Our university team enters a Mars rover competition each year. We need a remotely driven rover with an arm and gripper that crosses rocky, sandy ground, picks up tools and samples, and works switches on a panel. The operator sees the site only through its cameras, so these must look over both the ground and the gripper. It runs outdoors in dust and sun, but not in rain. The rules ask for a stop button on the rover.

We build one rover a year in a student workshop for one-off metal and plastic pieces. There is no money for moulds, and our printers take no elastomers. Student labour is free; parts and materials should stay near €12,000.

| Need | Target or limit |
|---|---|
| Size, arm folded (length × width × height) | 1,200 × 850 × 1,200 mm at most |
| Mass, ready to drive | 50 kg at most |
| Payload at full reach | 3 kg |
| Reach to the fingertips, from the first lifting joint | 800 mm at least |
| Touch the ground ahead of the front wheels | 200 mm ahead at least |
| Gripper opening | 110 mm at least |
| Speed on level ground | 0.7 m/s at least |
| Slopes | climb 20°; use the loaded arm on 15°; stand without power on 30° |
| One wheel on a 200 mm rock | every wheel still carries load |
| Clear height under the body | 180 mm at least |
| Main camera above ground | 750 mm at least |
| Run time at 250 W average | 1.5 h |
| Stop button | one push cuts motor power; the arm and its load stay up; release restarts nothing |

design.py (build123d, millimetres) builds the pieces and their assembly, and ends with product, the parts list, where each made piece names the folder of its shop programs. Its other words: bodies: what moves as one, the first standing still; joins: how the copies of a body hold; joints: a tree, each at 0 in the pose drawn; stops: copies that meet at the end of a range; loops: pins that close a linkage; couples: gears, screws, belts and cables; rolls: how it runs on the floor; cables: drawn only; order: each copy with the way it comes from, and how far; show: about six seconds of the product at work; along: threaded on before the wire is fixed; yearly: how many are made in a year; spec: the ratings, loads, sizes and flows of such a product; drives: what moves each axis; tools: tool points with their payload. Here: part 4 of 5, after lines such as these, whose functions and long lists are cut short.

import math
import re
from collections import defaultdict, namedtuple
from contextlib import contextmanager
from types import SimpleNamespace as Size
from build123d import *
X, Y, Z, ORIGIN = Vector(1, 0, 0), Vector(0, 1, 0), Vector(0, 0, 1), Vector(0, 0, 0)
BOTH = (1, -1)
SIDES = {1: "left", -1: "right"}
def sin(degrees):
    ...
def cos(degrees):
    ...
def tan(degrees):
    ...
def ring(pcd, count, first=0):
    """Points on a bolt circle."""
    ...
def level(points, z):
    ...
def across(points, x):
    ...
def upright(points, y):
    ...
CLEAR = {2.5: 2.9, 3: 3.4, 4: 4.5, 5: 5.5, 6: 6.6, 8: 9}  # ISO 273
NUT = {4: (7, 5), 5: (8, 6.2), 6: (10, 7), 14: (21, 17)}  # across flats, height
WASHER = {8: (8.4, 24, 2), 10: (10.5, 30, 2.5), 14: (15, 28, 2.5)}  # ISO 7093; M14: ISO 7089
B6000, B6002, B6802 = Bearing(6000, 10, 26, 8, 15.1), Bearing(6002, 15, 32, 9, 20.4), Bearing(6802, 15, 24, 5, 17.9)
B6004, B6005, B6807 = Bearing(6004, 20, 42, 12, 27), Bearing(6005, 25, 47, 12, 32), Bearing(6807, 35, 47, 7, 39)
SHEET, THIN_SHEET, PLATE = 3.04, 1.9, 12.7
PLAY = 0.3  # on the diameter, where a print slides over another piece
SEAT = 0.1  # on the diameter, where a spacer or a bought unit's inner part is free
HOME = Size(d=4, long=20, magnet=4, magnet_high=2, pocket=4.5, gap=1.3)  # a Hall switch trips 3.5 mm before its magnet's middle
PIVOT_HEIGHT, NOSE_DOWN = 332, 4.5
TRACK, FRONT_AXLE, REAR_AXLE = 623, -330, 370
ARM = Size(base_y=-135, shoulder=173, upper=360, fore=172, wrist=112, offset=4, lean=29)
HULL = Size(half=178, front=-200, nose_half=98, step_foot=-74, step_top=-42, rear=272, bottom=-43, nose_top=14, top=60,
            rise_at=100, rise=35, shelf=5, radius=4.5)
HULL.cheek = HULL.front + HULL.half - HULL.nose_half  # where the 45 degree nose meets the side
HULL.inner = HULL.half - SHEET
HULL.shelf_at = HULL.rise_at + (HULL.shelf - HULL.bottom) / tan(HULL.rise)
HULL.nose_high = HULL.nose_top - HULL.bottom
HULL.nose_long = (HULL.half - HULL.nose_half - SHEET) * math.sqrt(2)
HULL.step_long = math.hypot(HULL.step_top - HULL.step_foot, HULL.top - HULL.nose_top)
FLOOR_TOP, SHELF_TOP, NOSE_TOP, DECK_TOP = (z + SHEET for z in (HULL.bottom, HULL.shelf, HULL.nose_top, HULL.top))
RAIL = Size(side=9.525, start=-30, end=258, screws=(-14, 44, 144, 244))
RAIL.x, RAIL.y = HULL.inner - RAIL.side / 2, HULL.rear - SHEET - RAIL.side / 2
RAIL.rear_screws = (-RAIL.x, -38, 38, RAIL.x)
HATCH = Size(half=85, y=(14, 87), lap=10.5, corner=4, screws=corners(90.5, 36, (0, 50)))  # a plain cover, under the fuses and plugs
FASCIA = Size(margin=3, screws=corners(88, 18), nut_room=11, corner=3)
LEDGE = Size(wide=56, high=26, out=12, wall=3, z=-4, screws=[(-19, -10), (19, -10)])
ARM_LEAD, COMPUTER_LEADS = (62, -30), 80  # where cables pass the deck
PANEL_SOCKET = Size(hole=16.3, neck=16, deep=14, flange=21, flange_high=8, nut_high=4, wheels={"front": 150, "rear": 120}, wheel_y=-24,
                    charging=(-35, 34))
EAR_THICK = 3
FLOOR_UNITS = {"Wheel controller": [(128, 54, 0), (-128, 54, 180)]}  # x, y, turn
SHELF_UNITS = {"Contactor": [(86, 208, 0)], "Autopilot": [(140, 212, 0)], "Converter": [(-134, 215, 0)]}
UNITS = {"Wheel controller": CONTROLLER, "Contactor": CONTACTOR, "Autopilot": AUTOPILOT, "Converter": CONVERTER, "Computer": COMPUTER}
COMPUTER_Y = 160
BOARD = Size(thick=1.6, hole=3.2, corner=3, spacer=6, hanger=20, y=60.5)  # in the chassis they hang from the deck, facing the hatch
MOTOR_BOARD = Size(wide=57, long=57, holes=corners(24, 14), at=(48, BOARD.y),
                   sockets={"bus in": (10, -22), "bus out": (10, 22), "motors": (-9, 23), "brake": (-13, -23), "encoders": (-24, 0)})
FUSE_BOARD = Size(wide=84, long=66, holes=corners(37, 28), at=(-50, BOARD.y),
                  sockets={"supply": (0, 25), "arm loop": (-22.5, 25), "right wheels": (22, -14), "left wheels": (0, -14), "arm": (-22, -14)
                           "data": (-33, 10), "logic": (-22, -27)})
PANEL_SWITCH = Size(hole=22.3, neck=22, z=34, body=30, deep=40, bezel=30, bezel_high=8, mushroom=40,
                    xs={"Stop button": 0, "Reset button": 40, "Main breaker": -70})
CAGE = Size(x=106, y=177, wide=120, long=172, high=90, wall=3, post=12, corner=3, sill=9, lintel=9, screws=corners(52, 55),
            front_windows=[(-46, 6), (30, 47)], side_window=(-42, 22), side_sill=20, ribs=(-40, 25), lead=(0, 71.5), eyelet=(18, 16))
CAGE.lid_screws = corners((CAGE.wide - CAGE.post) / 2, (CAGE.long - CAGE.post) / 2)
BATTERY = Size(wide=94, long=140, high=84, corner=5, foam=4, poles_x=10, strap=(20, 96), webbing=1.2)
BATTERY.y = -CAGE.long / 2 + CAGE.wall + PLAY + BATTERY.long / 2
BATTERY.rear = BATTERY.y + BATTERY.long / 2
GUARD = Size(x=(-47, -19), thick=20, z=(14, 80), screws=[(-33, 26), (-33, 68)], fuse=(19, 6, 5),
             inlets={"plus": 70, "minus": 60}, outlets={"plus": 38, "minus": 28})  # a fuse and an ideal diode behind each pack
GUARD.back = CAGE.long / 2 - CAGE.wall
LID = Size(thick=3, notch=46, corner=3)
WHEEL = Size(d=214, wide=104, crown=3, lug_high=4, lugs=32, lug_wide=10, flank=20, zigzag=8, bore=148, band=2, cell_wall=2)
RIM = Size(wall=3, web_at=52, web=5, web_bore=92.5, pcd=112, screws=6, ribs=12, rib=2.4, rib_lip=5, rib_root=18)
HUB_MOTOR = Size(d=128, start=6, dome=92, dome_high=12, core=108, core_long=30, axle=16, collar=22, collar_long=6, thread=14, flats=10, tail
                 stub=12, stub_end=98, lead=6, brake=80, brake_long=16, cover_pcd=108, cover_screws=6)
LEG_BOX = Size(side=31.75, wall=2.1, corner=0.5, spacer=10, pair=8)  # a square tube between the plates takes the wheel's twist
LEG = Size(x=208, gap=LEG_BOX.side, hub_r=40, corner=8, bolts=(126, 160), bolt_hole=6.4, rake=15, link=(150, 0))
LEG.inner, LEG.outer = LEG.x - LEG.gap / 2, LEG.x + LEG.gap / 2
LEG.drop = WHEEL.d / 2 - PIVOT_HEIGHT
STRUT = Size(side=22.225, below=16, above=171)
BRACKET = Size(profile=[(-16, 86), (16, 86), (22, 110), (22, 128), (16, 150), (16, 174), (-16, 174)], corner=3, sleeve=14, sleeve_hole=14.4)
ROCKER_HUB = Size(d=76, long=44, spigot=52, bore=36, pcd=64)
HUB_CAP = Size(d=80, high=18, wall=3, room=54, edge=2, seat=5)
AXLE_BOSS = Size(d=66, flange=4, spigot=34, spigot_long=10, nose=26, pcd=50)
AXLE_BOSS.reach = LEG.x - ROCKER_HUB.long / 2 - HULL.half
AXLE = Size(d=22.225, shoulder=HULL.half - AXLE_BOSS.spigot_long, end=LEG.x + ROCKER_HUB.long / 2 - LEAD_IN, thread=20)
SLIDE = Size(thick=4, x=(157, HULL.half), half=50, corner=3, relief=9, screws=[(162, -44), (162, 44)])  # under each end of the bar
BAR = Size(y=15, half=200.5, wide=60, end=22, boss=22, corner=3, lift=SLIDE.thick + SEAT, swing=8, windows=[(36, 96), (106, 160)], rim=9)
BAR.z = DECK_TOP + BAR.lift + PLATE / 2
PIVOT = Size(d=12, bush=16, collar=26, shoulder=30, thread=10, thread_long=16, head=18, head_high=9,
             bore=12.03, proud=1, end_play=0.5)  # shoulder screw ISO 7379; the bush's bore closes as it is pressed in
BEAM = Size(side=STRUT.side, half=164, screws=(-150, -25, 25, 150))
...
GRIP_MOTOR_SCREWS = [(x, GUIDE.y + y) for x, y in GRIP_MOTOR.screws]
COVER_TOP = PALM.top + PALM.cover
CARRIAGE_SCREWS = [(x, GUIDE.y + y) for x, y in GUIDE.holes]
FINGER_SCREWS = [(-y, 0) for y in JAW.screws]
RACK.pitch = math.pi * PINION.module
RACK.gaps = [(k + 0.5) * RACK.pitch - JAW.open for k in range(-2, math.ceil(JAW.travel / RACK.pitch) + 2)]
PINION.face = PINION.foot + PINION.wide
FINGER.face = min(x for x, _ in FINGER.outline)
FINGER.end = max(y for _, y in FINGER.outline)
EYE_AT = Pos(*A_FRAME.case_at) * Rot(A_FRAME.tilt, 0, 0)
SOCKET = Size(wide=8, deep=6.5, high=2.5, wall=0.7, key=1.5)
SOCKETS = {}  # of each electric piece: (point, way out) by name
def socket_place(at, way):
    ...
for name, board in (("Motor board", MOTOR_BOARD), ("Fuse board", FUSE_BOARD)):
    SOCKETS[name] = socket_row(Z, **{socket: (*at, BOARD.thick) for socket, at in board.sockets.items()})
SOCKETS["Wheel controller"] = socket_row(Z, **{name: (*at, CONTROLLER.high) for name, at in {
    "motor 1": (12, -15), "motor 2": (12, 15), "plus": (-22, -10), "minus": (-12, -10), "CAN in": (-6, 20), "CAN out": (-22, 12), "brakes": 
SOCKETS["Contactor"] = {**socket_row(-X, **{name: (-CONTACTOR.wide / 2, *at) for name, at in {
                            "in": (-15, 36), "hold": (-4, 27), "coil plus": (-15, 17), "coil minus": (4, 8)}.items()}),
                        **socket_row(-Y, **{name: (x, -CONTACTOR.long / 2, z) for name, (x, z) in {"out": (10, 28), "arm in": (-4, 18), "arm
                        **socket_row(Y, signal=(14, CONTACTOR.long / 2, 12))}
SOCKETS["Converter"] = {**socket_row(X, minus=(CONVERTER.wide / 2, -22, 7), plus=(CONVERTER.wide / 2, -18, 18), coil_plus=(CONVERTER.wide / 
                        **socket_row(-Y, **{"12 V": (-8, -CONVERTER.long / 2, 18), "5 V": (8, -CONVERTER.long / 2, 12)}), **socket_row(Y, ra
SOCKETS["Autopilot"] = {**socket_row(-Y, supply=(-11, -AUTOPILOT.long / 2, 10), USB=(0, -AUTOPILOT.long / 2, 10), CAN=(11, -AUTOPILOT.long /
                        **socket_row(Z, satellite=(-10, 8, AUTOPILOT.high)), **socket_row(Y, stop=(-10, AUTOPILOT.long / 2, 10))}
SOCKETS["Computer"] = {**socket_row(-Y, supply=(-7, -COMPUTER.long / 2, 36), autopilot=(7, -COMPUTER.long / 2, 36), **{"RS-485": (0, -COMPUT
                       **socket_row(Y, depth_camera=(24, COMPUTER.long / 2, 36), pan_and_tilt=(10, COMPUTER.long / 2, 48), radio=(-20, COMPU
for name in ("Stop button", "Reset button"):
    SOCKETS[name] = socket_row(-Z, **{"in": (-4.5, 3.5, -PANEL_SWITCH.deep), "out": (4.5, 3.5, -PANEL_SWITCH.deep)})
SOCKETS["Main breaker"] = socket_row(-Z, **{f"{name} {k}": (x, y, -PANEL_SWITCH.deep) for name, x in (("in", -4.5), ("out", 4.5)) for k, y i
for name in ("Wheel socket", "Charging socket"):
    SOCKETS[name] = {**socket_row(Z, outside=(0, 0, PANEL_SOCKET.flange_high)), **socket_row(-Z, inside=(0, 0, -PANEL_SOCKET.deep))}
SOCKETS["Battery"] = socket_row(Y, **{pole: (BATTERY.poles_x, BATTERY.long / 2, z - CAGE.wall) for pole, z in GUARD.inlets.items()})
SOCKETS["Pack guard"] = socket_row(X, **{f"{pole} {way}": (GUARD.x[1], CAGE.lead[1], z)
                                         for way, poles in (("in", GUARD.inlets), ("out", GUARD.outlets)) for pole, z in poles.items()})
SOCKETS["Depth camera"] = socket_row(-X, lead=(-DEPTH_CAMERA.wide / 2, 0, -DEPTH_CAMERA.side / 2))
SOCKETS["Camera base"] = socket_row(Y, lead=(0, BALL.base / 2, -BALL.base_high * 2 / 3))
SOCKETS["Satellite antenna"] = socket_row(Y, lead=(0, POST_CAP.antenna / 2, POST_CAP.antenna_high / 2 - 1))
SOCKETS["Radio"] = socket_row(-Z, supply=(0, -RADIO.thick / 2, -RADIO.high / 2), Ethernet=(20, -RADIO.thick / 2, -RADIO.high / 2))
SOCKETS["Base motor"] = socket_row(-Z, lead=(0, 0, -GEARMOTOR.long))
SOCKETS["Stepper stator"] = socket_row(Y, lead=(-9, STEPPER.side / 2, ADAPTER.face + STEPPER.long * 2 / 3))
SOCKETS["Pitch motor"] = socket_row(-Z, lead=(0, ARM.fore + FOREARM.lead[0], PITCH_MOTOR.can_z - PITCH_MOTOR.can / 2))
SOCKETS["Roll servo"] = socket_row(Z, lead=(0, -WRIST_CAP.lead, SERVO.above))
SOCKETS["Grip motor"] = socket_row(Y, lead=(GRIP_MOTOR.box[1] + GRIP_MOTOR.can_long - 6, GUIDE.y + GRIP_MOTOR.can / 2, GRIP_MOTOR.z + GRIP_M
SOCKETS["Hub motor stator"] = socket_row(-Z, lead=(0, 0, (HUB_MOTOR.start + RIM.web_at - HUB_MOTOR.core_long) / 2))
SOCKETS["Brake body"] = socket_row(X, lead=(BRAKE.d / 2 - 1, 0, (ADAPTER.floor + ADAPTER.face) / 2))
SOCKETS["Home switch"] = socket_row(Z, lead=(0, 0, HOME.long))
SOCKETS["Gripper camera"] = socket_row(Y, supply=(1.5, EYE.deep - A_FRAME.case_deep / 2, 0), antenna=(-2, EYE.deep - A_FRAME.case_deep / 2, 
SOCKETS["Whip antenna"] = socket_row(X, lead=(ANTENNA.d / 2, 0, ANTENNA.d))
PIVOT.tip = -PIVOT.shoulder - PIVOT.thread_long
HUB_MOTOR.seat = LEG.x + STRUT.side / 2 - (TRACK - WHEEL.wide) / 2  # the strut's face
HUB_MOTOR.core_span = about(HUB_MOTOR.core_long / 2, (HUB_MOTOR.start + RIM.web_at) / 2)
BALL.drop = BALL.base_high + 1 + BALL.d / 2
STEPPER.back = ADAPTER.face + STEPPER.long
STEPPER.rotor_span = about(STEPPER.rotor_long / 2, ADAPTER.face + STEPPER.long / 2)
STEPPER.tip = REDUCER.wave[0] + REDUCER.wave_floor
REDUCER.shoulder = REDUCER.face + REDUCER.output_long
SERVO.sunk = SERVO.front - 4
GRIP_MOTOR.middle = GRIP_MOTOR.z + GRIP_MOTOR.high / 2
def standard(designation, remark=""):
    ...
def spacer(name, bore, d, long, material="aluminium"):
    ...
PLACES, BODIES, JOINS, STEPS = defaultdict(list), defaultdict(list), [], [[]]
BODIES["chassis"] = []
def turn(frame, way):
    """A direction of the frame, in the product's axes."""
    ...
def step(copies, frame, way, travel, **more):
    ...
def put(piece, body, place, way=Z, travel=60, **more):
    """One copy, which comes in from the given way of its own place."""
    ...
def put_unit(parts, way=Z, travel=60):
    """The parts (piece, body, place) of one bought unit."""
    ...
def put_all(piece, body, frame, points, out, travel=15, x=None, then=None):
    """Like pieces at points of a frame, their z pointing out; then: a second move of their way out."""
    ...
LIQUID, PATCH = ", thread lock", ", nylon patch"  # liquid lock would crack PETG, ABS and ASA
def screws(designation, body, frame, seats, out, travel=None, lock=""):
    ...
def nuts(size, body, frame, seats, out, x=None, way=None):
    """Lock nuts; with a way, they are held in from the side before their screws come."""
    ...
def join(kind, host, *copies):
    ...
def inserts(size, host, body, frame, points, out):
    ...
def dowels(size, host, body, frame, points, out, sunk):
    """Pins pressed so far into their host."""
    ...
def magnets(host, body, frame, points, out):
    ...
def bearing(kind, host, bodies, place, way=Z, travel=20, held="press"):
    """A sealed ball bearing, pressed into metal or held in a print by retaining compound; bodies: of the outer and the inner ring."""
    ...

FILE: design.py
@contextmanager
def group(name, frame, way, travel, **more):
    """What is built aside, and then comes in as one."""
    STEPS.append([])
    yield
    steps = STEPS.pop()
    STEPS[-1].append({"group": name, "steps": steps})
    step([f"@{name}"], frame, way, travel, **more)


ROCKERS = Pos(0, 0, PIVOT_HEIGHT)
CHASSIS = ROCKERS * Rot(NOSE_DOWN, 0, 0)
BASE = CHASSIS * Pos(0, ARM.base_y, NOSE_TOP)
SHOULDER = BASE * Pos(0, 0, ARM.shoulder)
UPPER_ARM = SHOULDER * Rot(-ARM.lean, 0, 0)
ELBOW = UPPER_ARM * Pos(0, 0, ARM.upper) * Rot(ARM.lean, 0, 0)
WRIST = ELBOW * Pos(ARM.offset, -ARM.fore, 0)
GRIPPER = WRIST * Pos(0, -ARM.wrist, 0)
ALONG_X = facing(ORIGIN, X, Y)  # turns a piece's z to +x, its x to +y
POSTS = {side: CHASSIS * Pos(side * POST.x, POST.y, 0) for side in BOTH}
CAMERA_DECK = POSTS[1] * Pos(0, 0, BOOM.z - TUBE.side / 2 - SHEET)
CAMERA = CAMERA_DECK * Pos(0, BALL.y, -BALL.drop) * Rot(0, 0, BALL.pan)
WHEELS = {(end, side): ROCKERS * strut * facing(side * way * (TRACK - WHEEL.wide) / 2 * X, side * way * X, Y)
          for end, strut, way in (("front", FRONT_STRUT, 1), ("rear", REAR_STRUT, -1)) for side in BOTH}
LINK_ENDS = {side: (spot(CHASSIS, side * LEG.x, BAR.y, BAR.z), spot(ROCKERS, side * LEG.x, *LEG.link)) for side in BOTH}
LINK_LONG = (LINK_ENDS[1][1] - LINK_ENDS[1][0]).length
WORLD = Location()


def assemble_frame():
    """TIG welded, before anything that heat would spoil."""
    body, middle = "chassis", HULL.bottom + HULL.nose_high / 2
    floor = put("Floor", body, CHASSIS * Pos(0, 0, HULL.bottom))
    front = put("Front frame", body, CHASSIS * facing((0, HULL.front + SHEET, middle), -Y, X))
    with group("rear plate", CHASSIS, Y, 40):
        rear = put("Rear plate", body, CHASSIS * facing((0, HULL.rear, 0), -Y, X))
        join("press", rear, *put_all(standard("CLINCH M6"), body, CHASSIS, upright(POST_FEET, HULL.rear - SHEET), -Y))
    join("weld", floor, front, rear)
    walls = []
    for side in BOTH:
        truss = put("Side truss", body, CHASSIS * Pos(side * (HULL.half - SHEET / 2) - SHEET / 2, 0, 0) * ALONG_X, side * Z)
        out, along = Vector(side, -1, 0).normalized(), Vector(side, 1, 0).normalized()
        centre = Vector(side * (HULL.half + HULL.nose_half) / 2, (HULL.front + HULL.cheek) / 2, middle) - out * SHEET / 2
        nose = put("Nose truss", body, CHASSIS * facing(centre - side * out * SHEET / 2, side * out, along), side * Z)
        rail = put("Deck rail", body, CHASSIS * Pos(side * RAIL.x, 0, HULL.top - RAIL.side / 2))
        join("weld", truss, floor, rear, rail)
        join("weld", nose, floor, truss, front)
        walls += [truss, nose]
    join("weld", put("Rear rail", body, CHASSIS * Pos(0, RAIL.y, HULL.top - RAIL.side / 2)), rear, *walls[::2])
    up = Vector(0, HULL.step_top - HULL.step_foot, HULL.top - HULL.nose_top).normalized()
    centre = Vector(0, HULL.step_foot, HULL.nose_top) + up * HULL.step_long / 2
    slope = put("Step truss", body, CHASSIS * facing(centre - X.cross(up) * SHEET, X.cross(up), X))
    join("weld", slope, *walls[::2])
    with group("nose deck", CHASSIS, Z, 60):
        deck = put("Nose deck", body, CHASSIS * Pos(0, 0, HULL.nose_top))
        rib = put("Nose rib", body, CHASSIS * facing(Y * HULL.step_foot, -Y, X), -Y)
        join("weld", deck, rib)
        join("press", deck, *put_all(standard("CLINCH M6"), body, CHASSIS, level(ARM_FOOT, HULL.nose_top), -Z))
    join("weld", deck, front, slope, *walls)
    join("weld", rib, *walls[::2])
    put("Rocker axle", body, CHASSIS * ALONG_X, travel=2 * AXLE.end)
    for side in BOTH:
        place = CHASSIS * facing(side * HULL.half * X, side * X, Y)
        put("Axle boss", body, place, travel=70)
        screws("ISO7380 M5x16", body, place, level(ring(AXLE_BOSS.pcd, 4, 45), AXLE_BOSS.flange), Z)
        put_all(standard("ISO10511 M5"), body, CHASSIS, across(ring(AXLE_BOSS.pcd, 4, 45), side * HULL.inner), -side * X, 25, then=Z * 100)


def fix_unit(name, z, x, y, angle):
    put(name, "chassis", CHASSIS * Pos(x, y, z) * Rot(0, 0, angle))
    screws("ISO4762 M3x6", "chassis", CHASSIS, level(ear_points(UNITS[name], x, y, angle), z + EAR_THICK), Z, travel=UNITS[name].high + 20, lock=PATCH)


def fix_board(name, board, body, frame, stand="Board spacer", high=BOARD.spacer, screw="ISO7380 M3x12"):
    """A board on nylon spacers; the frame lies on the face that carries it."""
    put_all(spacer(stand, BOARD.hole, 6, high, "nylon"), body, frame, level(board.holes, 0), Z)
    put(name, body, frame * Pos(0, 0, high))
    screws(screw, body, frame, level(board.holes, high + BOARD.thick), Z, lock=PATCH)

def assemble_electrics():
    body = "chassis"
    for name, x in PANEL_SWITCH.xs.items():
        place = CHASSIS * facing((x, HULL.rear, PANEL_SWITCH.z), Y, X)
        put(name, body, place)
        put(f"{name} nut", body, place * facing(-SHEET * Z, -Z), travel=PANEL_SWITCH.deep + SOCKET.high)
    charging = CHASSIS * facing(upright([PANEL_SOCKET.charging], HULL.rear)[0], Y, X)
    for name, place in (("Charging socket", charging), *(("Wheel socket", CHASSIS * facing(at, -Z, X)) for at in level(WHEEL_SOCKETS, HULL.bottom))):
        put(name, body, place, travel=2 * PANEL_SOCKET.deep)
        put(f"{name} nut", body, place * facing(-SHEET * Z, -Z), travel=PANEL_SOCKET.deep + SOCKET.high)
    put_all("Grommet", body, CHASSIS, upright(REAR_GROMMETS, HULL.rear - SHEET), Y)
    for z, units in ((FLOOR_TOP, FLOOR_UNITS), (SHELF_TOP, SHELF_UNITS)):
        for name, spots in units.items():
            for where in spots:
                fix_unit(name, z, *where)
    with group("top deck", CHASSIS, Z, 60):
        deck = put("Top deck", body, CHASSIS * Pos(0, 0, HULL.top))
        join("press", deck, *put_all(standard("CLINCH M6"), body, CHASSIS, level(BUFFERS, HULL.top), -Z))
        put_all("Grommet", body, CHASSIS, level(DECK_GROMMETS, HULL.top), Z)
        put("Conduit", body, CHASSIS * Pos(*ARM_LEAD, HULL.top), travel=15)
        put("Pivot beam", body, CHASSIS * Pos(0, BAR.y, HULL.top - BEAM.side / 2), -Z)
        screws("ISO7380 M5x12", body, CHASSIS, level(BEAM_SCREWS, DECK_TOP), Z, lock=LIQUID)
        for name, board, way in (("Motor board", MOTOR_BOARD, X), ("Fuse board", FUSE_BOARD, -X)):
            fix_board(name, board, body, CHASSIS * facing((*board.at, HULL.top), -Z, way), "Board hanger", BOARD.hanger, "ISO7380 M3x25")
    screws("ISO7380 M4x12", body, CHASSIS, level(DECK_SCREWS, DECK_TOP), Z, lock=LIQUID)
    put("Hatch", body, CHASSIS * Pos(0, 0, HULL.bottom - SHEET), -Z, 40)
    screws("ISO7380 M3x6", body, CHASSIS, level(HATCH.screws, HULL.bottom - SHEET), -Z, lock=PATCH)
    fascia = CHASSIS * facing((0, HULL.front, HULL.bottom + HULL.nose_high / 2), -Y, X)
    with group("front plate", fascia, Z, 40):
        put("Front plate", body, fascia)
        put("Front ledge", body, fascia * Pos(0, 0, THIN_SHEET))
        screws("ISO7380 M4x12", body, fascia, level(LEDGE.screws, THIN_SHEET + LEDGE.wall), Z)
        nuts(4, body, fascia, level(LEDGE.screws, 0), -Z)
    screws("ISO7380 M3x6", body, fascia, level(FASCIA.screws, THIN_SHEET), Z, lock=LIQUID)


def assemble_rocker(side):
    body, out = f"{SIDES[side]} rocker", side * X
    inner, outer = side * (LEG.inner - SHEET), side * (LEG.outer + SHEET)
    centre = ROCKERS * facing(out * LEG.x, out, Y)
    seat = ROCKER_HUB.long / 2 - B6004.wide
    with group(body, ROCKERS, out, 70):
        hub = put("Rocker hub", body, centre)
        bearing(B6004, hub, (body, "chassis"), centre * facing(-seat * Z, -Z))
        put(spacer("Bearing spacer", B6004.bore + SEAT, AXLE_BOSS.nose, 2 * seat), "chassis", centre * Pos(0, 0, -seat))
        bearing(B6004, hub, (body, "chassis"), centre * Pos(0, 0, seat))
        put("Rocker plate", body, ROCKERS * Pos(min(inner, side * LEG.inner), 0, 0) * ALONG_X, -side * Z)
        screws("ISO7380 M5x12", body, ROCKERS, across(ring(ROCKER_HUB.pcd, 4, 45), inner), -out, lock=PATCH)
        for end, strut in (("front", FRONT_STRUT), ("rear", REAR_STRUT)):
            place = ROCKERS * Pos(out * LEG.x) * strut
            with group(f"{end} {SIDES[side]} strut", ROCKERS, out, 60):
                put("Strut", body, place)
                put("Strut bracket", body, place, travel=90)
                sleeve = spacer("Strut sleeve", LEG.bolt_hole, BRACKET.sleeve, (LEG.gap - STRUT.side) / 2, "stainless steel")
                for way in BOTH:
                    put_all(sleeve, body, place, [(way * STRUT.side / 2, 0, z) for z in LEG.bolts], way * X)
        for name, box in LEG_BOXES.items():
            place = ROCKERS * Pos(out * LEG.x) * box.at
            with group(f"{SIDES[side]} {name.lower()}", ROCKERS, out, 60):
                tube, sleeve = put(name, body, place), spacer("Leg spacer", CLEAR[5], LEG_BOX.spacer, LEG.gap)
                join("glue", tube, *put_all(sleeve, body, place, across(box.cover_bolts + box.end_bolts, -LEG.gap / 2), X, 35))
        put("Rocker plate", body, ROCKERS * Pos(min(outer, side * LEG.outer), 0, 0) * ALONG_X, side * Z)
        screws("ISO7380 M5x12", body, ROCKERS, across(ring(ROCKER_HUB.pcd, 4, 45), outer), out, lock=PATCH)
        screws("ISO7380 M6x50", body, ROCKERS, across(STRUT_BOLTS, outer), out)
        nuts(6, body, ROCKERS, across(STRUT_BOLTS, inner), -out)
        screws("ISO7380 M5x45", body, ROCKERS, across(BOX_BOLTS, outer), out)
        nuts(5, body, ROCKERS, across(BOX_BOLTS, inner), -out)
    end = ROCKER_HUB.long / 2
    put(standard("ISO7093 M8"), "chassis", centre * Pos(0, 0, end), travel=15)
    screws("ISO4762 M8x20", "chassis", centre, [Z * (end + WASHER[8][2])], Z, lock=LIQUID)
    cap = ROCKERS * facing(X * outer, out, Y)
    put("Hub cap", body, cap, travel=120)
    screws("ISO4762 M3x12", body, cap, level(HUB_CAP_SCREWS, HUB_CAP.seat), Z, lock=PATCH)
    put(f"{SIDES[side].title()} front cover", body, ROCKERS * FRONT_COVER_AT, out)
    put("Rear cover", body, ROCKERS * REAR_COVER_AT * Rot(0, 0, 90 - 90 * side), X)
    nuts(5, body, ROCKERS, across(COVER_BOLTS, inner), -out, way=-Z)
    screws("ISO7380 M5x50", body, ROCKERS, across(COVER_BOLTS, outer + side * SHEET), out)


def assemble_wheel(end, side):
    """The axle rises into its dropout; its washer and nut hang on the motor's lead, behind the plug."""
    body, rocker, place = f"{end} {SIDES[side]} wheel", f"{SIDES[side]} rocker", WHEELS[end, side]
    strut = ROCKERS * Pos(side * LEG.x, 0, 0) * (FRONT_STRUT if end == "front" else REAR_STRUT)
    with group(body, strut, -Z, 2 * STRUT.below):
        put_unit([("Hub motor stator", rocker, place), ("Hub motor shell", body, place)])
        rim = put("Rim", body, place, travel=WHEEL.wide)
        screws("ISO7380 M4x10", body, place, level(ring(RIM.pcd, RIM.screws), RIM.web_at + RIM.web), Z, lock=LIQUID)
        join("glue", rim, put("Tyre", body, place, travel=WHEEL.wide + 10))
    inside = place * facing(Z * (HUB_MOTOR.seat - STRUT.side), -Z)
    put(standard("ISO7089 M14"), rocker, inside, travel=25)
    put(standard("ISO10511 M14x1.5"), rocker, inside * Pos(0, 0, WASHER[14][2]), travel=25)
    screws("ISO7380 M4x25", rocker, strut, [KEEPER_SEAT], Y, lock=PATCH)


def assemble_differential():
    body, pivot = "differential", CHASSIS * Pos(0, BAR.y, DECK_TOP)
    for side in BOTH:
        put("Slide pad", "chassis", pivot * Rot(0, 0, 90 - 90 * side))
    screws("ISO7380 M3x8", "chassis", CHASSIS, level(SLIDE_SCREWS, DECK_TOP + SLIDE.thick), Z, lock=PATCH)
    with group(body, CHASSIS, Z, 40):
        bar = put("Differential bar", body, pivot * Pos(0, 0, BAR.lift))
        join("press", bar, put("Pivot bush", body, pivot, -Z))
    put("Pivot screw", "chassis", pivot * Pos(0, 0, PIVOT.head_at))
    for at in level(BUFFERS, DECK_TOP):
        place = CHASSIS * Pos(at)
        post = put(spacer("Buffer post", 6.2, BUFFER.post, BUFFER.high, "stainless steel"), "chassis", place)
        screws("ISO7380 M6x25", "chassis", place, [Z * BUFFER.high], Z, lock=LIQUID)
        join("glue", post, put(spacer("Buffer", BUFFER.post + SEAT, BUFFER.d, BUFFER.high, "rubber"), "chassis", place))
    for side, (top, foot) in LINK_ENDS.items():
        link, rocker, out, along = f"{SIDES[side]} link", f"{SIDES[side]} rocker", side * X, (foot - top).normalized()
        gap, half = LEG.x - BAR.half, ROD_END.ball_wide / 2
        long = LINK_LONG - 2 * (ROD_END.reach - ROD_END.thread)
        with group(link, WORLD, Z, 40):
            put(standard(f"ROD M6x{long:.0f}"), link, facing((top + foot + along * round(long)) / 2, along))
            for at, way, holder in ((top, along, body), (foot, -along, rocker)):
                put(standard("ISO4035 M6"), link, facing(at + way * ROD_END.reach, way), -Z)
                put_unit([("Rod end", link, facing(at, out, way)), ("Rod end ball", holder, facing(at, out, way))], -X)
        put(spacer("Bar spacer", 6.2, 8.5, gap - half, "stainless steel"), body, facing(top - out * gap, out, Z), X, 20)
        screws("ISO4762 M6x25", body, WORLD, [top + out * half], out, lock=LIQUID)
        for way in BOTH:
            put(spacer("Link spacer", 6.2, 8.5, LEG.gap / 2 - half, "stainless steel"), rocker, facing(foot + way * half * X, way * X, Z), X, 30)
        put(standard("ISO4032 M6"), rocker, facing(foot - out * (LEG.gap / 2 + SHEET), -out, Z), -X, 40)  # the hull leaves no room for a lock nut
        screws("ISO7380 M6x45", rocker, WORLD, [foot + out * (LEG.gap / 2 + SHEET)], out, lock=LIQUID)


def assemble_box():
    body, deck = "chassis", CHASSIS * Pos(0, CAGE.y, DECK_TOP)
    fix_unit("Computer", DECK_TOP, 0, COMPUTER_Y, 0)
    for side in BOTH:
        place = deck * Pos(side * CAGE.x, 0, 0)
        with group(f"{SIDES[side]} cage", place, Z, 60):
            inserts(3, put("Battery cage", body, place), body, place, level(CAGE.lid_screws, CAGE.high), Z)
            put("Pack guard", body, place, travel=CAGE.high)
            screws("ISO7380 M3x8", body, place, upright(GUARD.screws, CAGE.long / 2), Y, lock=PATCH)
        screws("ISO4762 M3x6", body, place, level(CAGE.screws, CAGE.wall), Z, lock=PATCH)
        put("Battery", body, place * Pos(0, BATTERY.y, CAGE.wall), travel=CAGE.high)
    with group("lid", deck, Z, 40):
        lid = put("Box lid", body, deck * Pos(0, 0, CAGE.high))
        join("glue", lid, *put_all("Battery pad", body, deck, [(side * CAGE.x, BATTERY.y, CAGE.high) for side in BOTH], -Z, x=X))
    screws("ISO7380 M3x8", body, deck, level(LID_SCREWS, CAGE.high + LID.thick), Z)


def through_bolts(frame, centres, out, grip, body="chassis"):
    screws(f"ISO7380 M5x{5 * math.ceil((grip + NUT[5][1]) / 5)}", body, frame, [Vector(at) + out * grip / 2 for at in centres], out)
    nuts(5, body, frame, [Vector(at) - out * grip / 2 for at in centres], -out)


def assemble_gantry():
    body = "chassis"
    for side, place in POSTS.items():
        with group(f"{SIDES[side]} post", place, Y, 40):
            put("Post socket", body, place)
            put("Post", body, place, travel=SLEEVE.socket_top + 10)
        put("Post strap", body, place * facing(Y * (SLEEVE.side / 2 + SHEET), -Y, X), -Z)
        screws("ISO4762 M6x80", body, place, [(0, SLEEVE.side / 2 + SHEET, z) for z in POST.bolts], Y, lock=PATCH)
    put("Post collar", body, POSTS[1] * Pos(0, 0, POST.collar), travel=POST.top - POST.collar + COLLAR.high)
    through_bolts(POSTS[1], [Z * POST.collar], X, COLLAR.side)
    put("Radio", body, POSTS[-1] * Pos(0, -TUBE.side / 2, POST.radio), -Y)
    screws("ISO7380 M5x10", body, POSTS[-1], [(0, TUBE.wall - TUBE.side / 2, POST.radio)], Y, travel=40, lock=PATCH)
    with group("gantry head", CHASSIS, Z, 100):
        crossbar = put("Crossbar", body, CHASSIS * Pos(0, POST.y, CROSSBAR.z))
        for x, way in zip(TIE.at, (Y, -Y, Y)):
            join("tie", crossbar, put("Cable tie", body, CHASSIS * facing((x, POST.y, CROSSBAR.z), X, way), in_place="tied"))
        for side, name in ((1, "Boom bracket"), (-1, "Corner bracket")):
            put(name, body, POSTS[side], side * X)
            through_bolts(POSTS[side], [(-side * x, 0, CROSSBAR.z) for x in CROSSBAR.bolts], -Y, SLEEVE.side)
        put("Boom", body, POSTS[1] * Pos(0, 0, BOOM.z), -Y, 90)
        through_bolts(POSTS[1], [(0, y, BOOM.z) for y in BOOM.bolts], X, SLEEVE.side)
    for side in BOTH:
        through_bolts(POSTS[side], [Z * POST.head_bolt], side * X, SLEEVE.side)
    with group("cameras", CHASSIS, -Y, CAMERA_PLATE.back - BOOM.end + 10):
        put("Camera plate", body, CAMERA_DECK)
        put("Depth camera", body, CAMERA_DECK * Pos(0, DEPTH_CAMERA.y, 0), -Z)
        put_unit([("Camera base", body, CAMERA_DECK * Pos(0, BALL.y, 0)), ("Camera ball", "camera ball", CAMERA), ("Camera eye", "camera eye", CAMERA)], -Z)
        put("Boom saddle", body, CAMERA_DECK * Pos(0, 0, SHEET))
        screws("ISO7380 M3x10", body, CAMERA_DECK, level(CAMERA_SCREWS, SHEET + SADDLE.foot), Z)
    screws("ISO7380 M5x16", body, CAMERA_DECK, [(0, SADDLE.screw, SHEET + TUBE.side - TUBE.wall)], -Z, travel=45)
    nuts(5, body, CAMERA_DECK, [(0, SADDLE.screw, SHEET + SADDLE.top)], Z)
    screws("ISO7380 M5x12", body, CAMERA_DECK, [(0, y, SHEET + TUBE.wall) for y in BOOM.plate_bolts], Z, travel=40)
    nuts(5, body, CAMERA_DECK, [Y * y for y in BOOM.plate_bolts], -Z)
    cap = put("Post cap", body, POSTS[1] * Pos(0, 0, POST.top))
    through_bolts(POSTS[1], [Z * (POST.top + POST_CAP.bolt)], X, POST_CAP.side)
    join("glue", cap, put("Satellite antenna", body, POSTS[1] * Pos(0, 0, POST.top + POST_CAP.roof)))


def assemble_arm_base():
    body, shaft = "chassis", BASE * facing(WORM_AXIS, X, Z)
    with group("arm base", BASE, Z, 40):
        tower = put("Bearing tower", body, BASE)
        dowels(TOWER.dowel, tower, body, BASE, level(TOWER_DOWELS, TOWER.high), Z, TOWER.dowel[1] / 2)
        bearing(B6005, tower, (body, "turret"), BASE, -Z)
        put(spacer("Spindle spacer", B6005.bore + SEAT, SPINDLE.waist, TOWER.high - 2 * B6005.wide), "turret", BASE * Pos(0, 0, B6005.wide))
        bearing(B6005, tower, (body, "turret"), BASE * Pos(0, 0, TOWER.high - B6005.wide))
    screws("ISO4762 M6x14", body, BASE, level(ring(TOWER.foot_pcd, 6), TOWER.flange_high), Z, lock=LIQUID)
    put("Pedestal", body, BASE)
    screws("ISO4762 M3x10", body, BASE, level(ring(TOWER.skirt_pcd, 4, 45), PEDESTAL.seat), Z, lock=PATCH)
    housing = put("Worm housing", body, BASE)
    screws("ISO7380 M4x16", body, BASE, level(ring(TOWER.top_pcd, 4, 45), TOWER.high + WORM_CASE.floor), Z, lock=LIQUID)
    inserts(3, housing, body, BASE, across(MOUNT_SCREWS, WORM.near), -X)
    join("glue", housing, put("Home switch", body, BASE * BASE_SWITCH, travel=HOME.long))
    bearing(B6000, housing, (body, "worm"), shaft * Pos(0, 0, WORM.far), -Z, WORM.far - WORM.near + 10, "glue")
    with group("spindle", BASE, Z, WORM_CASE.top + 5):
        dowels(SPINDLE.dowel, put("Spindle", "turret", BASE), "turret", BASE, level(SPINDLE_DOWELS, SPINDLE.top), Z, SPINDLE.dowel[1] / 2)
        put("Worm wheel", "turret", BASE * Pos(0, 0, WORM_WHEEL.z), -Z, 90)
        magnets(put("Stop arm", "turret", BASE * Pos(0, 0, BASE_STOP.z), -Z, 90), "turret", BASE, [(0, -BASE_STOP.magnet, BASE_STOP.z)], -Z)
        screws("ISO4762 M5x30", "turret", BASE, level(WHEEL_SCREWS, BASE_STOP.z), -Z, lock=LIQUID)
    put(standard("ISO7093 M10"), "turret", BASE * facing(ORIGIN, -Z), travel=90)
    screws("ISO4762 M10x20", "turret", BASE, [-Z * WASHER[10][2]], -Z, travel=90, lock=LIQUID)
    put("Worm", "worm", shaft, -Z, WORM.far - WORM.near + 15, lead=WORM.lead, at=list(shaft.position))
    bearing(B6002, housing, (body, "worm"), shaft * Pos(0, 0, WORM.near), -Z, 30, "glue")
    with group("base motor", shaft, -Z, 40):
        put("Motor mount", body, BASE)
        face = shaft * Pos(0, 0, GEARMOTOR.face)
        put_unit([("Base motor", body, face), ("Base motor shaft", "worm", face)], -Z)
        screws("ISO4762 M3x10", body, BASE, across(GEARMOTOR_SCREWS, GEARMOTOR.face + GEARMOTOR.wall), X, lock=LIQUID)
    screws("ISO4762 M3x25", body, BASE, across(MOUNT_SCREWS, MOUNT_SEAT), -X)
    screws("ISO4026 M4x4", "worm", shaft, [(GEARMOTOR.flat + 4, 0, WORM.set_screw)], X, lock=LIQUID)


def assemble_joint(name, housing, body, frame, link):
    """Stepper, brake and reducer in a housing, and the upper arm's block on the output."""
    axis, rotor = frame * ALONG_X, f"{name} rotor"
    adapter = put("Motor adapter", body, axis)
    put_unit([("Brake body", body, axis), ("Brake disc", rotor, axis)], -Z)
    screws("ISO4762 M2.5x18", body, axis, level(BRAKE_SCREWS, BRAKE.start), -Z, lock=LIQUID)
    put_unit([("Stepper stator", body, axis), ("Stepper rotor", rotor, axis)])
    screws("ISO4762 M4x12", body, axis, level(STEPPER_SCREWS, ADAPTER.face + STEPPER.bell), Z, lock=LIQUID)
    join("press", adapter, put("Shaft seal", body, axis * Pos(0, 0, ADAPTER.tip), -Z, 30))
    with group(f"{name} housing", frame, -X, 60):
        ring_copy = put(housing, body, frame)
        # Metal sleeves take the screws' squeeze off the nylon, and the reducer's torque into it
        sleeve = spacer("Housing sleeve", 5.3, RING.sleeve, RING.end - RING.web)
        join("glue", ring_copy, *put_all(sleeve, body, axis, level(REDUCER_SCREWS, RING.web), Z, 25))
    put_unit([("Circular spline", body, axis), ("Flexspline", "upper arm", link * ALONG_X), ("Wave generator", rotor, axis)], -Z)
    screws("ISO4762 M5x35", body, axis, level(REDUCER_SCREWS, ADAPTER.face), Z, lock=LIQUID)
    screws("ISO4762 M4x12", rotor, axis, [Z * REDUCER.wave[0]], -Z, travel=30, lock=LIQUID)  # holds the wave generator on the shaft's end
    join("glue", ring_copy, put("Home switch", body, frame * RING_SWITCH, travel=HOME.long))
    fix_board("Motor board", MOTOR_BOARD, body, axis * Pos(0, 0, STEPPER.back))
    with group(f"{name} block", link, -X, 60):
        link_block = put("Link block", "upper arm", link)
        inserts(4, link_block, "upper arm", link, across(BLOCK.plate_screws, BLOCK.end), -X)
        inserts(4, link_block, "upper arm", link, across(HUB_SCREWS, OUTPUT_HUB.back), X)
        for at, out in BLOCK.magnets:
            magnets(link_block, "upper arm", link, [at], out)
        join("glue", link_block, put("Output hub", "upper arm", link * ALONG_X, travel=30))
        screws("ISO4762 M4x10", "upper arm", link, across(HUB_SCREWS, OUTPUT_HUB.seat), X, lock=LIQUID)
    screws("ISO4762 M6x16", "upper arm", link, across(OUTPUT_SCREWS, OUTPUT_HUB.back), -X, travel=100, lock=LIQUID)
    return ring_copy


def assemble_upper_arm():
    body, top = "upper arm", UPPER_ARM * Pos(0, 0, ARM.upper) * Rot(180, 0, 0)
    with group("shoulder", BASE, Z, 50):
        assemble_joint("shoulder", "Shoulder housing", "turret", SHOULDER, UPPER_ARM)
        put(standard(f"ORING {NECK_SEAL.bore}x{NECK_SEAL.cord}"), "turret", BASE * Pos(0, 0, NECK_SEAL.z), -Z, 15)
    for way in RADIAL:
        screws("ISO4762 M5x20", "turret", BASE, [way * NECK.seat + Z * SPINDLE.screws_at], way, lock=LIQUID)
    for x, name, heights, way, reach in ((LINK_TUBE.x[0], "Tube band", BAND.at, -X, BLOCK.end), (LINK_TUBE.x[1], "Panel clip", PANEL.screws, X, PANEL.x)):
        tube = put("Link tube", body, UPPER_ARM * Pos(x, 0, 0), travel=100)
        if name == "Tube band":
            join("glue", tube, put("Tube collar", body, UPPER_ARM * Pos(x, 0, BLOCK.above), travel=ARM.upper))
        for z in heights:
            with group(f"{name} {z}".lower(), UPPER_ARM, Z, ARM.upper + 50 - z):
                clip = put(name, body, UPPER_ARM * facing((x, 0, z), Z, way))
                inserts(3, clip, body, UPPER_ARM, [(reach, 0, z)], way)
            join("glue", tube, clip)
    with group("elbow", UPPER_ARM, Z, 110):
        housing = assemble_joint("elbow", "Elbow housing", "forearm", ELBOW, top)
        inserts(3, housing, "forearm", ELBOW, level(DRIVER_BOX.screws, DRIVER_BOX.top), -Z)
    for link in (UPPER_ARM, top):
        nuts(5, body, link, upright(CROSS_BOLTS, BLOCK.half - BLOCK.nut_seat), Y, X)
        screws("ISO4762 M5x65", body, link, upright(CROSS_BOLTS, BLOCK.head_seat - BLOCK.half), -Y)
    put("Side plate", body, UPPER_ARM * Pos(BLOCK.end - SHEET, 0, 0) * ALONG_X, -Z)
    seats = across(SIDE_PLATE_SCREWS, BLOCK.end - SHEET)
    post = Vector(seats.pop(2))  # the upper front one at the shoulder stands out, to tie leads to
    screws("ISO7380 M4x10", body, UPPER_ARM, seats, -X)
    put(spacer("Tie post", CLEAR[4], TIE_POST.d, TIE_POST.long), body, UPPER_ARM * facing(post, -X))
    screws("ISO4762 M4x20", body, UPPER_ARM, [post - X * TIE_POST.long], -X)
    screws("ISO7380 M3x8", body, UPPER_ARM, [(BLOCK.end - SHEET, 0, z) for z in BAND.at], -X)
    put("Side panel", body, UPPER_ARM * Pos(PANEL.x, 0, 0) * ALONG_X)
    screws("ISO7380 M3x6", body, UPPER_ARM, [(PANEL.x + PANEL.thick, 0, z) for z in PANEL.screws], X)


def assemble_forearm():
    body, shell = "forearm", ELBOW * Pos(ARM.offset, 0, 0)
    with group("driver box", ELBOW, -Z, 30):
        box = put("Driver box", body, ELBOW)
        inserts(3, box, body, ELBOW, level(BOX_BOARD_SCREWS, BOX_BOARD_Z) + level(BOX_LID_SCREWS, DRIVER_BOX.bottom), -Z)
    screws("ISO7380 M3x8", body, ELBOW, level(DRIVER_BOX.screws, BOX_ROOF), -Z, travel=70)
    board = ELBOW * facing((*DRIVER_BOX.board, BOX_BOARD_Z), -Z, X)
    put("Motor board", body, board)
    screws("ISO7380 M3x6", body, board, level(MOTOR_BOARD.holes, BOARD.thick), Z, travel=60)
    put("Driver box lid", body, ELBOW * Pos(0, 0, DRIVER_BOX.bottom - LID.thick), -Z)
    screws("ISO7380 M3x8", body, ELBOW, level(BOX_LID_SCREWS, DRIVER_BOX.bottom - LID.thick), -Z)
    for side, way in ((-1, -Y), (1, X)):
        with group(f"{SIDES[side]} forearm shell", ELBOW, way, 70):
            half = put(f"{SIDES[side].title()} forearm shell", body, shell)
            bearing(B6802, half, (body, "wrist"), WRIST * facing(side * (FOREARM.half - B6802.wide) * X, side * X), held="glue")
            if side > 0:
                put_unit([("Pitch motor", body, WRIST), ("Pitch motor shaft", "wrist", WRIST)], -X)
                screws("ISO4762 M4x16", body, shell, across(PITCH_MOTOR_SCREWS, FOREARM.seat), X, lock=LIQUID)
                join("glue", half, put("Home switch", body, WRIST * facing((FOREARM.half, -FOREARM.switch, 0), -X, Y), travel=HOME.long))
    nuts(4, body, shell, across(FOREARM.bolts, -FOREARM.seat), -X, Y)
    screws("ISO4762 M4x55", body, shell, across(FOREARM.bolts, FOREARM.seat), X)

def assemble_wrist():
    body, roll = "wrist", WRIST * facing(ORIGIN, -Y, X)
    with group("wrist", WRIST, -Y, 80):
        housing = put("Wrist housing", body, WRIST)
        inserts(3, housing, body, WRIST, level(CAP_SCREWS, YOKE.above), Z)
        magnets(housing, body, WRIST, across(CHEEK_MAGNETS, YOKE.inner), -X)
        put_unit([("Roll servo", body, WRIST), ("Roll servo horn", "gripper", roll)], travel=70)
        for side in BOTH:
            inserts(3, housing, body, WRIST, across(CHEEK_SCREWS, side * YOKE.outer), side * X)
            screws("ISO4762 M2.5x10", body, WRIST, across(SERVO.screws, side * (YOKE.half - 3)), side * X, lock=LIQUID)
        inserts(3, housing, body, roll, level(ROLL_CUP.screws, YOKE.front), Z)
        with group("roll bearings", roll, Z, 20):
            cup = put("Roll bearing cup", body, roll)
            rings = [bearing(B6807, cup, (body, "gripper"), roll * Pos(0, 0, ROLL_SEAT - k * B6807.wide), -Z) for k in (1, 2)]
        screws("ISO4762 M3x10", body, roll, level(ROLL_CUP.screws, ROLL_CUP.face), Z, lock=LIQUID)
        join("glue", put("Roll hub", "gripper", roll), *rings)
        screws("ISO4762 M2.5x8", "gripper", roll, level(HORN_SCREWS, ROLL_HUB.start + ROLL_HUB.floor), Z)
        cap = put("Wrist cap", body, WRIST)
        screws("ISO7380 M3x8", body, WRIST, level(CAP_SCREWS, YOKE.above + WRIST_CAP.thick), Z)
        join("glue", cap, put("Whip antenna", body, WRIST * ANTENNA_AT))
    for side in BOTH:
        place = WRIST * facing(ORIGIN, side * X, Y)
        put("Wrist hub", body, place)
        screws("ISO7380 M3x8", body, place, level(CHEEK_SCREWS, WRIST_HUB.face), Z)


def assemble_gripper():
    body = "gripper"
    inserts(3, put("Gripper base", body, GRIPPER, -Y), body, GRIPPER, level(PALM_SCREWS, PALM.top), Z)
    screws("ISO4762 M4x10", body, GRIPPER, upright(ROLL_HUB.screws, -PALM.seat), -Y, lock=LIQUID)
    jaws = {side: GRIPPER * Pos(side * JAW.open, 0, 0) for side in BOTH}
    put_unit([("Guide rail", body, GRIPPER), *(("Guide carriage", f"{SIDES[side]} finger", place) for side, place in jaws.items())])
    screws("ISO7380 M4x10", body, GRIPPER, [(x, GUIDE.y, PALM.bottom) for x in GUIDE.screws], -Z, lock=LIQUID)
    for side, place in jaws.items():
        jaw, flipped = f"{SIDES[side]} finger", place * Rot(0, 90 - 90 * side, 0)
        put(f"{SIDES[side].title()} slider", jaw, place)
        screws("ISO7380 M3x6", jaw, place, level(CARRIAGE_SCREWS, JAW.seat), Z, lock=LIQUID)
        rack = place * Pos(0, GUIDE.y, JAW.pad) * Rot(0, 0, 90 - 90 * side)  # the left one runs behind the pinion, the right one in front
        put("Rack", jaw, rack)
        screws("ISO7380 M3x10", jaw, rack, [(x, 0, RACK.thick) for x in RACK.screws], Z, lock=LIQUID)
        finger = put("Finger", jaw, flipped, X)
        screws("ISO7380 M4x20", jaw, flipped, across(FINGER_SCREWS, FINGER.root), X, lock=LIQUID)
        join("glue", finger, put("Finger pad", jaw, flipped * facing((FINGER.face, -FINGER.grip_at, 0), -X, Y), travel=20))
    with group("gripper drive", GRIPPER, Z, 40):
        put("Gripper cover", body, GRIPPER)
        put_unit([("Grip motor", body, GRIPPER), ("Grip motor shaft", "pinion", GRIPPER * Pos(0, GUIDE.y, 0))])
        screws("ISO4762 M3x10", body, GRIPPER, level(GRIP_MOTOR_SCREWS, COVER_TOP + PLAY), -Z, lock=LIQUID)
        pinion = put("Pinion", "pinion", GRIPPER * Pos(0, GUIDE.y, 0), -Z)
        dowels(PINION.pin, pinion, "pinion", GRIPPER, [(0, GUIDE.y - PINION.pin[1] / 2, PINION.pin_at)], -Y, PINION.pin[1])
    screws("ISO7380 M3x8", body, GRIPPER, level(PALM_SCREWS[::3], COVER_TOP), Z)
    put("Camera bracket", body, GRIPPER)
    screws("ISO7380 M3x12", body, GRIPPER, level(PALM_SCREWS[1:3], COVER_TOP + A_FRAME.foot_high), Z)
    put("Gripper camera", body, GRIPPER * EYE_AT, -Y)
    for side in BOTH:
        screws("ISO4762 M2.5x6", body, GRIPPER * EYE_AT, [side * A_FRAME.case / 2 * X], side * X, lock=PATCH)


assemble_frame()
assemble_arm_base()
assemble_electrics()
for side in BOTH:
    assemble_rocker(side)
for wheel in WHEELS:
    assemble_wheel(*wheel)
assemble_differential()
assemble_box()
assemble_gantry()
assemble_upper_arm()
assemble_forearm()
assemble_wrist()
assemble_gripper()


# ================================================================ Joints and drives
def joint(name, on, moves, frame, axis, at=ORIGIN, kind="hinge", **more):
    return {"name": name, "type": kind, "on": on, "moves": moves, "at": list(spot(frame, at)), "axis": turn(frame, axis), **more}


def rocker_angle(bar_angle):
    """How far the left rocker turns when the differential bar does: the link keeps its length."""
    top = spot(CHASSIS * Pos(0, BAR.y, BAR.z) * Rot(0, 0, bar_angle), LEG.x, 0, 0)
    low, high = -40, 40
    while high - low > 0.01:
        middle = (low + high) / 2
        low, high = (low, middle) if (spot(ROCKERS * Rot(middle, 0, 0), LEG.x, *LEG.link) - top).length < LINK_LONG else (middle, high)
    return round(low, 1)


ROCKER_RANGE = [rocker_angle(BAR.swing), rocker_angle(-BAR.swing)]
FOLD = 90 + ARM.lean  # of the elbow, from straight
GRIP_TURN = round(math.degrees(JAW.travel / PINION.r))
JOINTS = [
    *(joint(f"{SIDES[side]} rocker", "chassis", f"{SIDES[side]} rocker", ROCKERS, X, side * LEG.x * X, range=ROCKER_RANGE, holds_by="load") for side in BOTH),
    joint("differential", "chassis", "differential", CHASSIS, Z, (0, BAR.y, BAR.z), range=[-BAR.swing, BAR.swing], holds_by="load"),
    *(joint(f"{SIDES[side]} link", "differential", f"{SIDES[side]} link", WORLD, X, ends[0], "ball") for side, ends in LINK_ENDS.items()),
    *(joint(f"{end} {SIDES[side]} wheel", f"{SIDES[side]} rocker", f"{end} {SIDES[side]} wheel", place, side * Z, Z * WHEEL.wide / 2) for (end, side), place in WHEELS.items()),
    joint("base", "chassis", "turret", BASE, Z, Z * TOWER.high / 2, range=[-BASE_STOP.travel, BASE_STOP.travel]),
    joint("worm", "chassis", "worm", BASE, X, WORM_AXIS),
    joint("shoulder", "turret", "upper arm", SHOULDER, X, X * REDUCER.face, range=[ARM.lean - 75, ARM.lean + 90]),
    joint("shoulder rotor", "turret", "shoulder rotor", SHOULDER, X),
    joint("elbow", "upper arm", "forearm", ELBOW, X, X * REDUCER.face, range=[-FOLD, 165 - FOLD]),
    joint("elbow rotor", "forearm", "elbow rotor", ELBOW, X),
    joint("wrist pitch", "forearm", "wrist", WRIST, X, range=[-PITCH_RANGE, PITCH_RANGE]),
    joint("wrist roll", "wrist", "gripper", WRIST, -Y, -Y * (ROLL_SEAT - B6807.wide), range=[-180, 180]),
    joint("grip", "gripper", "pinion", GRIPPER, Z, (0, GUIDE.y, GRIP_MOTOR.z), range=[0, GRIP_TURN]),
    *(joint(f"{SIDES[side]} finger", "gripper", f"{SIDES[side]} finger", GRIPPER, -side * X, (side * JAW.open, GUIDE.y, 0), "slide", range=[0, JAW.travel]) for side in BOTH),
    joint("camera pan", "chassis", "camera ball", CAMERA, Z, range=[-150 - BALL.pan, 150 - BALL.pan]),
    joint("camera tilt", "camera ball", "camera eye", CAMERA, X, range=[-25, 90]),
]
WHEEL_JOINTS = [f"{end} {SIDES[side]} wheel" for end, side in WHEELS]


def drive(name, fixed, moving, rated, peak, speed, **more):
    return {"joint": name, "by": [fixed, moving], "rated": rated, "peak": peak, "speed": speed, **more}


# Speeds are those on charged packs, at 24 V. The worms of base, wrist pitch and grip lock themselves. Without power the spring brakes of the
# downhill pair of wheels alone hold 2 x 15 N m or 280 N, against 235 N on a slope of 30 degrees with 3 kg in the gripper; the arm is folded there.
# Those at shoulder and elbow hold 0.6 x 160 = 96 N m, against 49 and 20 at worst.
# At 20 degrees a second the stepper turns 533 rpm and still gives 0.7 N m, or 78 at the joint. Their boards cap the base's and the grip's peaks by the current.
DRIVES = [
    *(drive(name, f"Hub motor stator-{k}", f"Hub motor shell-{k}", 6, 12, 570, brake=True) for k, name in enumerate(WHEEL_JOINTS, 1)),
    drive("base", "Base motor-1", "Base motor shaft-1", 21, 30, 20),
    drive("shoulder", "Stepper stator-1", "Stepper rotor-1", 52, 75, 20, brake=True),
    drive("elbow", "Stepper stator-2", "Stepper rotor-2", 35, 70, 25, brake=True),
    drive("wrist pitch", "Pitch motor-1", "Pitch motor shaft-1", 12, 20, 45),
    drive("wrist roll", "Roll servo-1", "Roll servo horn-1", 4, 9, 60),
    drive("grip", "Grip motor-1", "Grip motor shaft-1", 2, 2.5, 60),
    drive("camera pan", "Camera base-1", "Camera ball-1", 0.03, 0.06, 60),
    drive("camera tilt", "Camera ball-1", "Camera eye-1", 0.03, 0.06, 60),
]
COUPLES = [
    {"follows": "worm", "drive": "base", "ratio": WORM.teeth, "between": ["Worm-1", "Worm wheel-1"]},
    {"follows": "shoulder rotor", "drive": "shoulder", "ratio": -REDUCER.ratio, "between": ["Wave generator-1", "Flexspline-1"], "unit": True},
    {"follows": "elbow rotor", "drive": "elbow", "ratio": REDUCER.ratio, "between": ["Wave generator-2", "Flexspline-2"], "unit": True},
    *({"follows": f"{name} finger", "drive": "grip", "ratio": math.radians(PINION.r), "between": [f"Rack-{k}", "Pinion-1"]} for k, name in enumerate(SIDES.values(), 1)),
]

# ================================================================ Cables
COPY_BODY = {copy: body for body, members in BODIES.items() for copy in members}
RED, DARK, OLIVE = "#a3242a plastic", "black rubber", "#5a5436 plastic"
LINE = 7  # the arm's line: five cores of 1 mm2, which its 10 A fuse protects
CABLES = []


def via(body, frame, *points, shift=ORIGIN):
    """Corners of a cable's way that move with a body."""
    return [(body, spot(frame, Vector(point) + shift)) for point in points]


def inside(*points, shift=ORIGIN):
    return via("chassis", CHASSIS, *points, shift=shift)


def plug(copy, socket, out, pin=0):
    """A cable's end in a socket, and its first corner so far out; pin: how far it lies beside the socket's middle."""
    piece, number = copy.rsplit("-", 1)
    at, way = SOCKETS[piece][socket]
    return via(COPY_BODY[copy], PLACES[piece][int(number) - 1] * socket_place(at, way), (pin, 0, 0), (pin, 0, out))


def spiral(frame, d, span, pitch, first):
    """Corners round a post, from below."""
    turns = range(round((span[1] - span[0]) / pitch * 8) + 1)
    r = (TUBE.side / math.sqrt(2) + d / 2 + PLAY) / cos(22.5)
    return via("chassis", frame, *((r * cos(first + 45 * k), r * sin(first + 45 * k), span[0] + pitch * k / 8) for k in turns))


def cable(d, finish, start, way, end, radius=math.inf):
    """A cable from one plug to another, its corners rounded to the radius or as far as its legs allow."""
    bodies, points = zip(*start, *way, *reversed(end))
    legs = [b - a for a, b in zip(points, points[1:])]
    ways = [leg.normalized() for leg in legs]
    slopes = [0, *(max(tan(a.get_angle(b) / 2), 0.01) for a, b in zip(ways, ways[1:])), 0]
    rooms = [leg.length / (a + b) for leg, a, b in zip(legs, slopes, slopes[1:])]
    through = [(bodies[0], points[0], ways[0])]
    for k in range(1, len(legs)):
        setback = slopes[k] * min(radius, rooms[k - 1], rooms[k])
        through += [(bodies[k], points[k] - ways[k - 1] * setback, ways[k - 1]), (bodies[k], points[k] + ways[k] * setback, ways[k])]
    through.append((bodies[-1], points[-1], ways[-1]))
    through = [this for this, after in zip(through, through[1:]) if (after[1] - this[1]).length > d / 2] + through[-1:]
    through[0] = bodies[0], points[0], ways[0]
    CABLES.append({"d": d, "finish": finish, "through": [[body, [round(v, 2) for v in at], [round(v, 4) for v in way]] for body, at, way in through]})


def wire_supply():
    """Under the deck."""
    main, heavy, light, tight = 5, 4, 2.2, 15
    hole, run, apart = CAGE.y + CAGE.lead[1], 45, 3
    plus, minus, arm_in, arm_out = (plug("Fuse board-1", socket, 36, pin) for socket in ("supply", "arm loop") for pin in (3.6, -3.6))

    def rise(x, y, low, high):
        return [(x, COMPUTER_LEADS + y, z) for z in (low, DECK_TOP + high)]

    for k, (side, onward) in enumerate(((1, {"plus": [(120, 228, run), (120, 166, run), (-74.5, 166, run)], "minus": [(115, 230, run), (115, 146, run), (-44, 126, 20)]}),
                                        (-1, {"plus": [(-103, 194, run)], "minus": [(-109, 160, run), (-48, 124, 10)]})), 1):
        guard = f"Pack guard-{k}"
        for pole, finish, way, end in (("plus", RED, 1, plug("Main breaker-1", f"in {k}", 38)), ("minus", DARK, -1, minus)):
            cable(heavy, finish, plug(f"Battery-{k}", pole, hole - CAGE.y - BATTERY.rear), [], plug(guard, f"{pole} in", 10), tight)
            cable(heavy, finish, plug(guard, f"{pole} out", way * apart - GUARD.x[1]), inside((side * CAGE.x + way * apart, hole, run), *onward[pole]), end, tight)
    cable(main, RED, plug("Main breaker-1", "out 1", 39), [], plug("Contactor-1", "in", 40), tight)
    cable(main, RED, plug("Contactor-1", "out", 30), inside((-54, 140, 4)), plus, tight)
    cable(heavy, RED, arm_in, inside((-31, 120, 2)), plug("Contactor-1", "arm in", 60), tight)
    cable(heavy, RED, plug("Contactor-1", "arm out", 50), inside((-24, 110, 0)), arm_out, tight)
    cable(heavy, RED, plug("Main breaker-1", "out 2", 42), [], plug("Converter-1", "plus", 20), tight)
    cable(heavy, DARK, plug("Converter-1", "minus", 20), inside((-86, 166, 16), (-50, 126, -4)), minus, tight)
    cable(heavy, RED, plug("Charging socket-1", "inside", 48, -2), [], plug("Main breaker-1", "in 2", 22, 2), tight)
    cable(heavy, DARK, plug("Charging socket-1", "inside", 64, 2), inside((-64, 186, 20)), plug("Converter-1", "minus", 28, 2), tight)
    # The stop button lies before both the reset button and the contactor's own hold-in contact
    cable(light, RED, plug("Converter-1", "coil plus", 15), inside((-50, 214, 16), (-20, 214, 16)), plug("Stop button-1", "in", 16), tight)
    cable(light, RED, plug("Stop button-1", "out", 14, 1.5), [], plug("Reset button-1", "in", 14), tight)
    cable(light, RED, plug("Stop button-1", "out", 28, -1.5), [], plug("Contactor-1", "hold", 20), tight)
    cable(light, RED, plug("Reset button-1", "out", 24), [], plug("Contactor-1", "coil plus", 14, -2.4), tight)
    for k, side in enumerate(BOTH, 1):
        cable(light, RED, plug("Contactor-1", "coil plus", 12 + 6 * k, 2.4 * (2 - k)), inside((46 - 8 * k, 154, 28), (side * 100, 120, 32)),
              plug(f"Wheel controller-{k}", "brakes", 46), tight)
    cable(light, DARK, plug("Contactor-1", "coil minus", 20), inside((-50, 222, 12), (-80, 222, 12)), plug("Converter-1", "coil minus", 12), tight)
    cable(2.5, OLIVE, plug("Contactor-1", "signal", 22), [], plug("Autopilot-1", "stop", 15), tight)
    cable(2.5, DARK, plug("Converter-1", "12 V", 38, 2), inside((-92, 116, 14), (-92, 22, 16), (-50, 22, 12)), plug("Fuse board-1", "logic", 26), tight)
    cable(3.5, DARK, plug("Converter-1", "12 V", 50), inside((-2, 116, 36), *rise(-3.5, -2, 36, 36)), plug("Computer-1", "supply", 6), tight)
    cable(2.5, DARK, plug("Converter-1", "5 V", 24), inside((110, 156, 14)), plug("Autopilot-1", "supply", 24), tight)
    cable(3, OLIVE, plug("Computer-1", "RS-485", 6), inside(*rise(0, 3.5, 14, 24)[::-1]), plug("Fuse board-1", "data", 24), tight)
    cable(3, OLIVE, plug("Computer-1", "autopilot", 6), inside(*rise(3.5, -2, 44, 36)[::-1], (60, 100, 52), (140, 124, 34)), plug("Autopilot-1", "USB", 30), tight)
    cable(2.5, OLIVE, plug("Autopilot-1", "CAN", 40), [], plug("Wheel controller-1", "CAN in", 24), tight)
    cable(2.5, OLIVE, plug("Wheel controller-1", "CAN out", 20), inside((80, 108, -14), (-80, 108, -14)), plug("Wheel controller-2", "CAN out", 20), tight)
    spare = [(-40, -16, -20), (60, -84, -24), (98, -178, -14), (150, -120, -26), (104, -56, -24), (96, -22, 24)]  # lies in the nose
    for finish, pole, pin in ((RED, "plus", 3.6), (DARK, "minus", -3.6)):
        cable(3.5, finish, plug("Fuse board-1", "left wheels", 58 - pin, pin), inside(*spare, shift=Z * pin / 2), plug("Wheel controller-1", pole, 36 + pin), tight)
        cable(3.5, finish, plug("Fuse board-1", "right wheels", 30 - pin, pin), [], plug("Wheel controller-2", pole, 26 + pin), tight)


def wire_wheels():
    """Out of the hollow axle in a slack loop, up between the rocker's plates, under its box, and in a loop under its pivot to a socket in the floor."""
    for k, (end, side) in enumerate(WHEELS, 1):
        legs, hull, cabin = ([(side * x, y, z) for x, y, z in points] for points in WHEEL_LEADS[end])
        cable(5, "#8c8672 plastic" if end == "front" else DARK, plug(f"Hub motor stator-{k}", "lead", HUB_MOTOR.core_span[0] - HUB_MOTOR.tail + 32),
              via(f"{SIDES[side]} rocker", ROCKERS, *legs) + inside(*hull), plug(f"Wheel socket-{k}", "outside", 44))
        socket = "motor 1" if (end == "front") == (side > 0) else "motor 2"
        cable(5, DARK, plug(f"Wheel socket-{k}", "inside", 52), inside(*cabin), plug(f"Wheel controller-{1 if side > 0 else 2}", socket, 42), 15)


WHEEL_LEADS = {  # on the rocker, under the chassis, in the chassis
    "front": ([(152, -290, -240), (170, -250, -205), (LEG.x, -252, -130), (LEG.x, -230, -95), (LEG.x, -150, -72), (LEG.x, -70, -50), (LEG.x, -16, -50), (LEG.x, -8, -96)],
              [(176, -14, -112)], []),
    "rear": ([(154, 335, -215), (LEG.x - 10, 312, -150), (LEG.x, 300, -87), (LEG.x, 150, -52), (LEG.x, 100, -42), (LEG.x, 24, -46), (LEG.x, 18, -96)],
             [(160, 14, -112)], [(124, 30, 22)]),
}
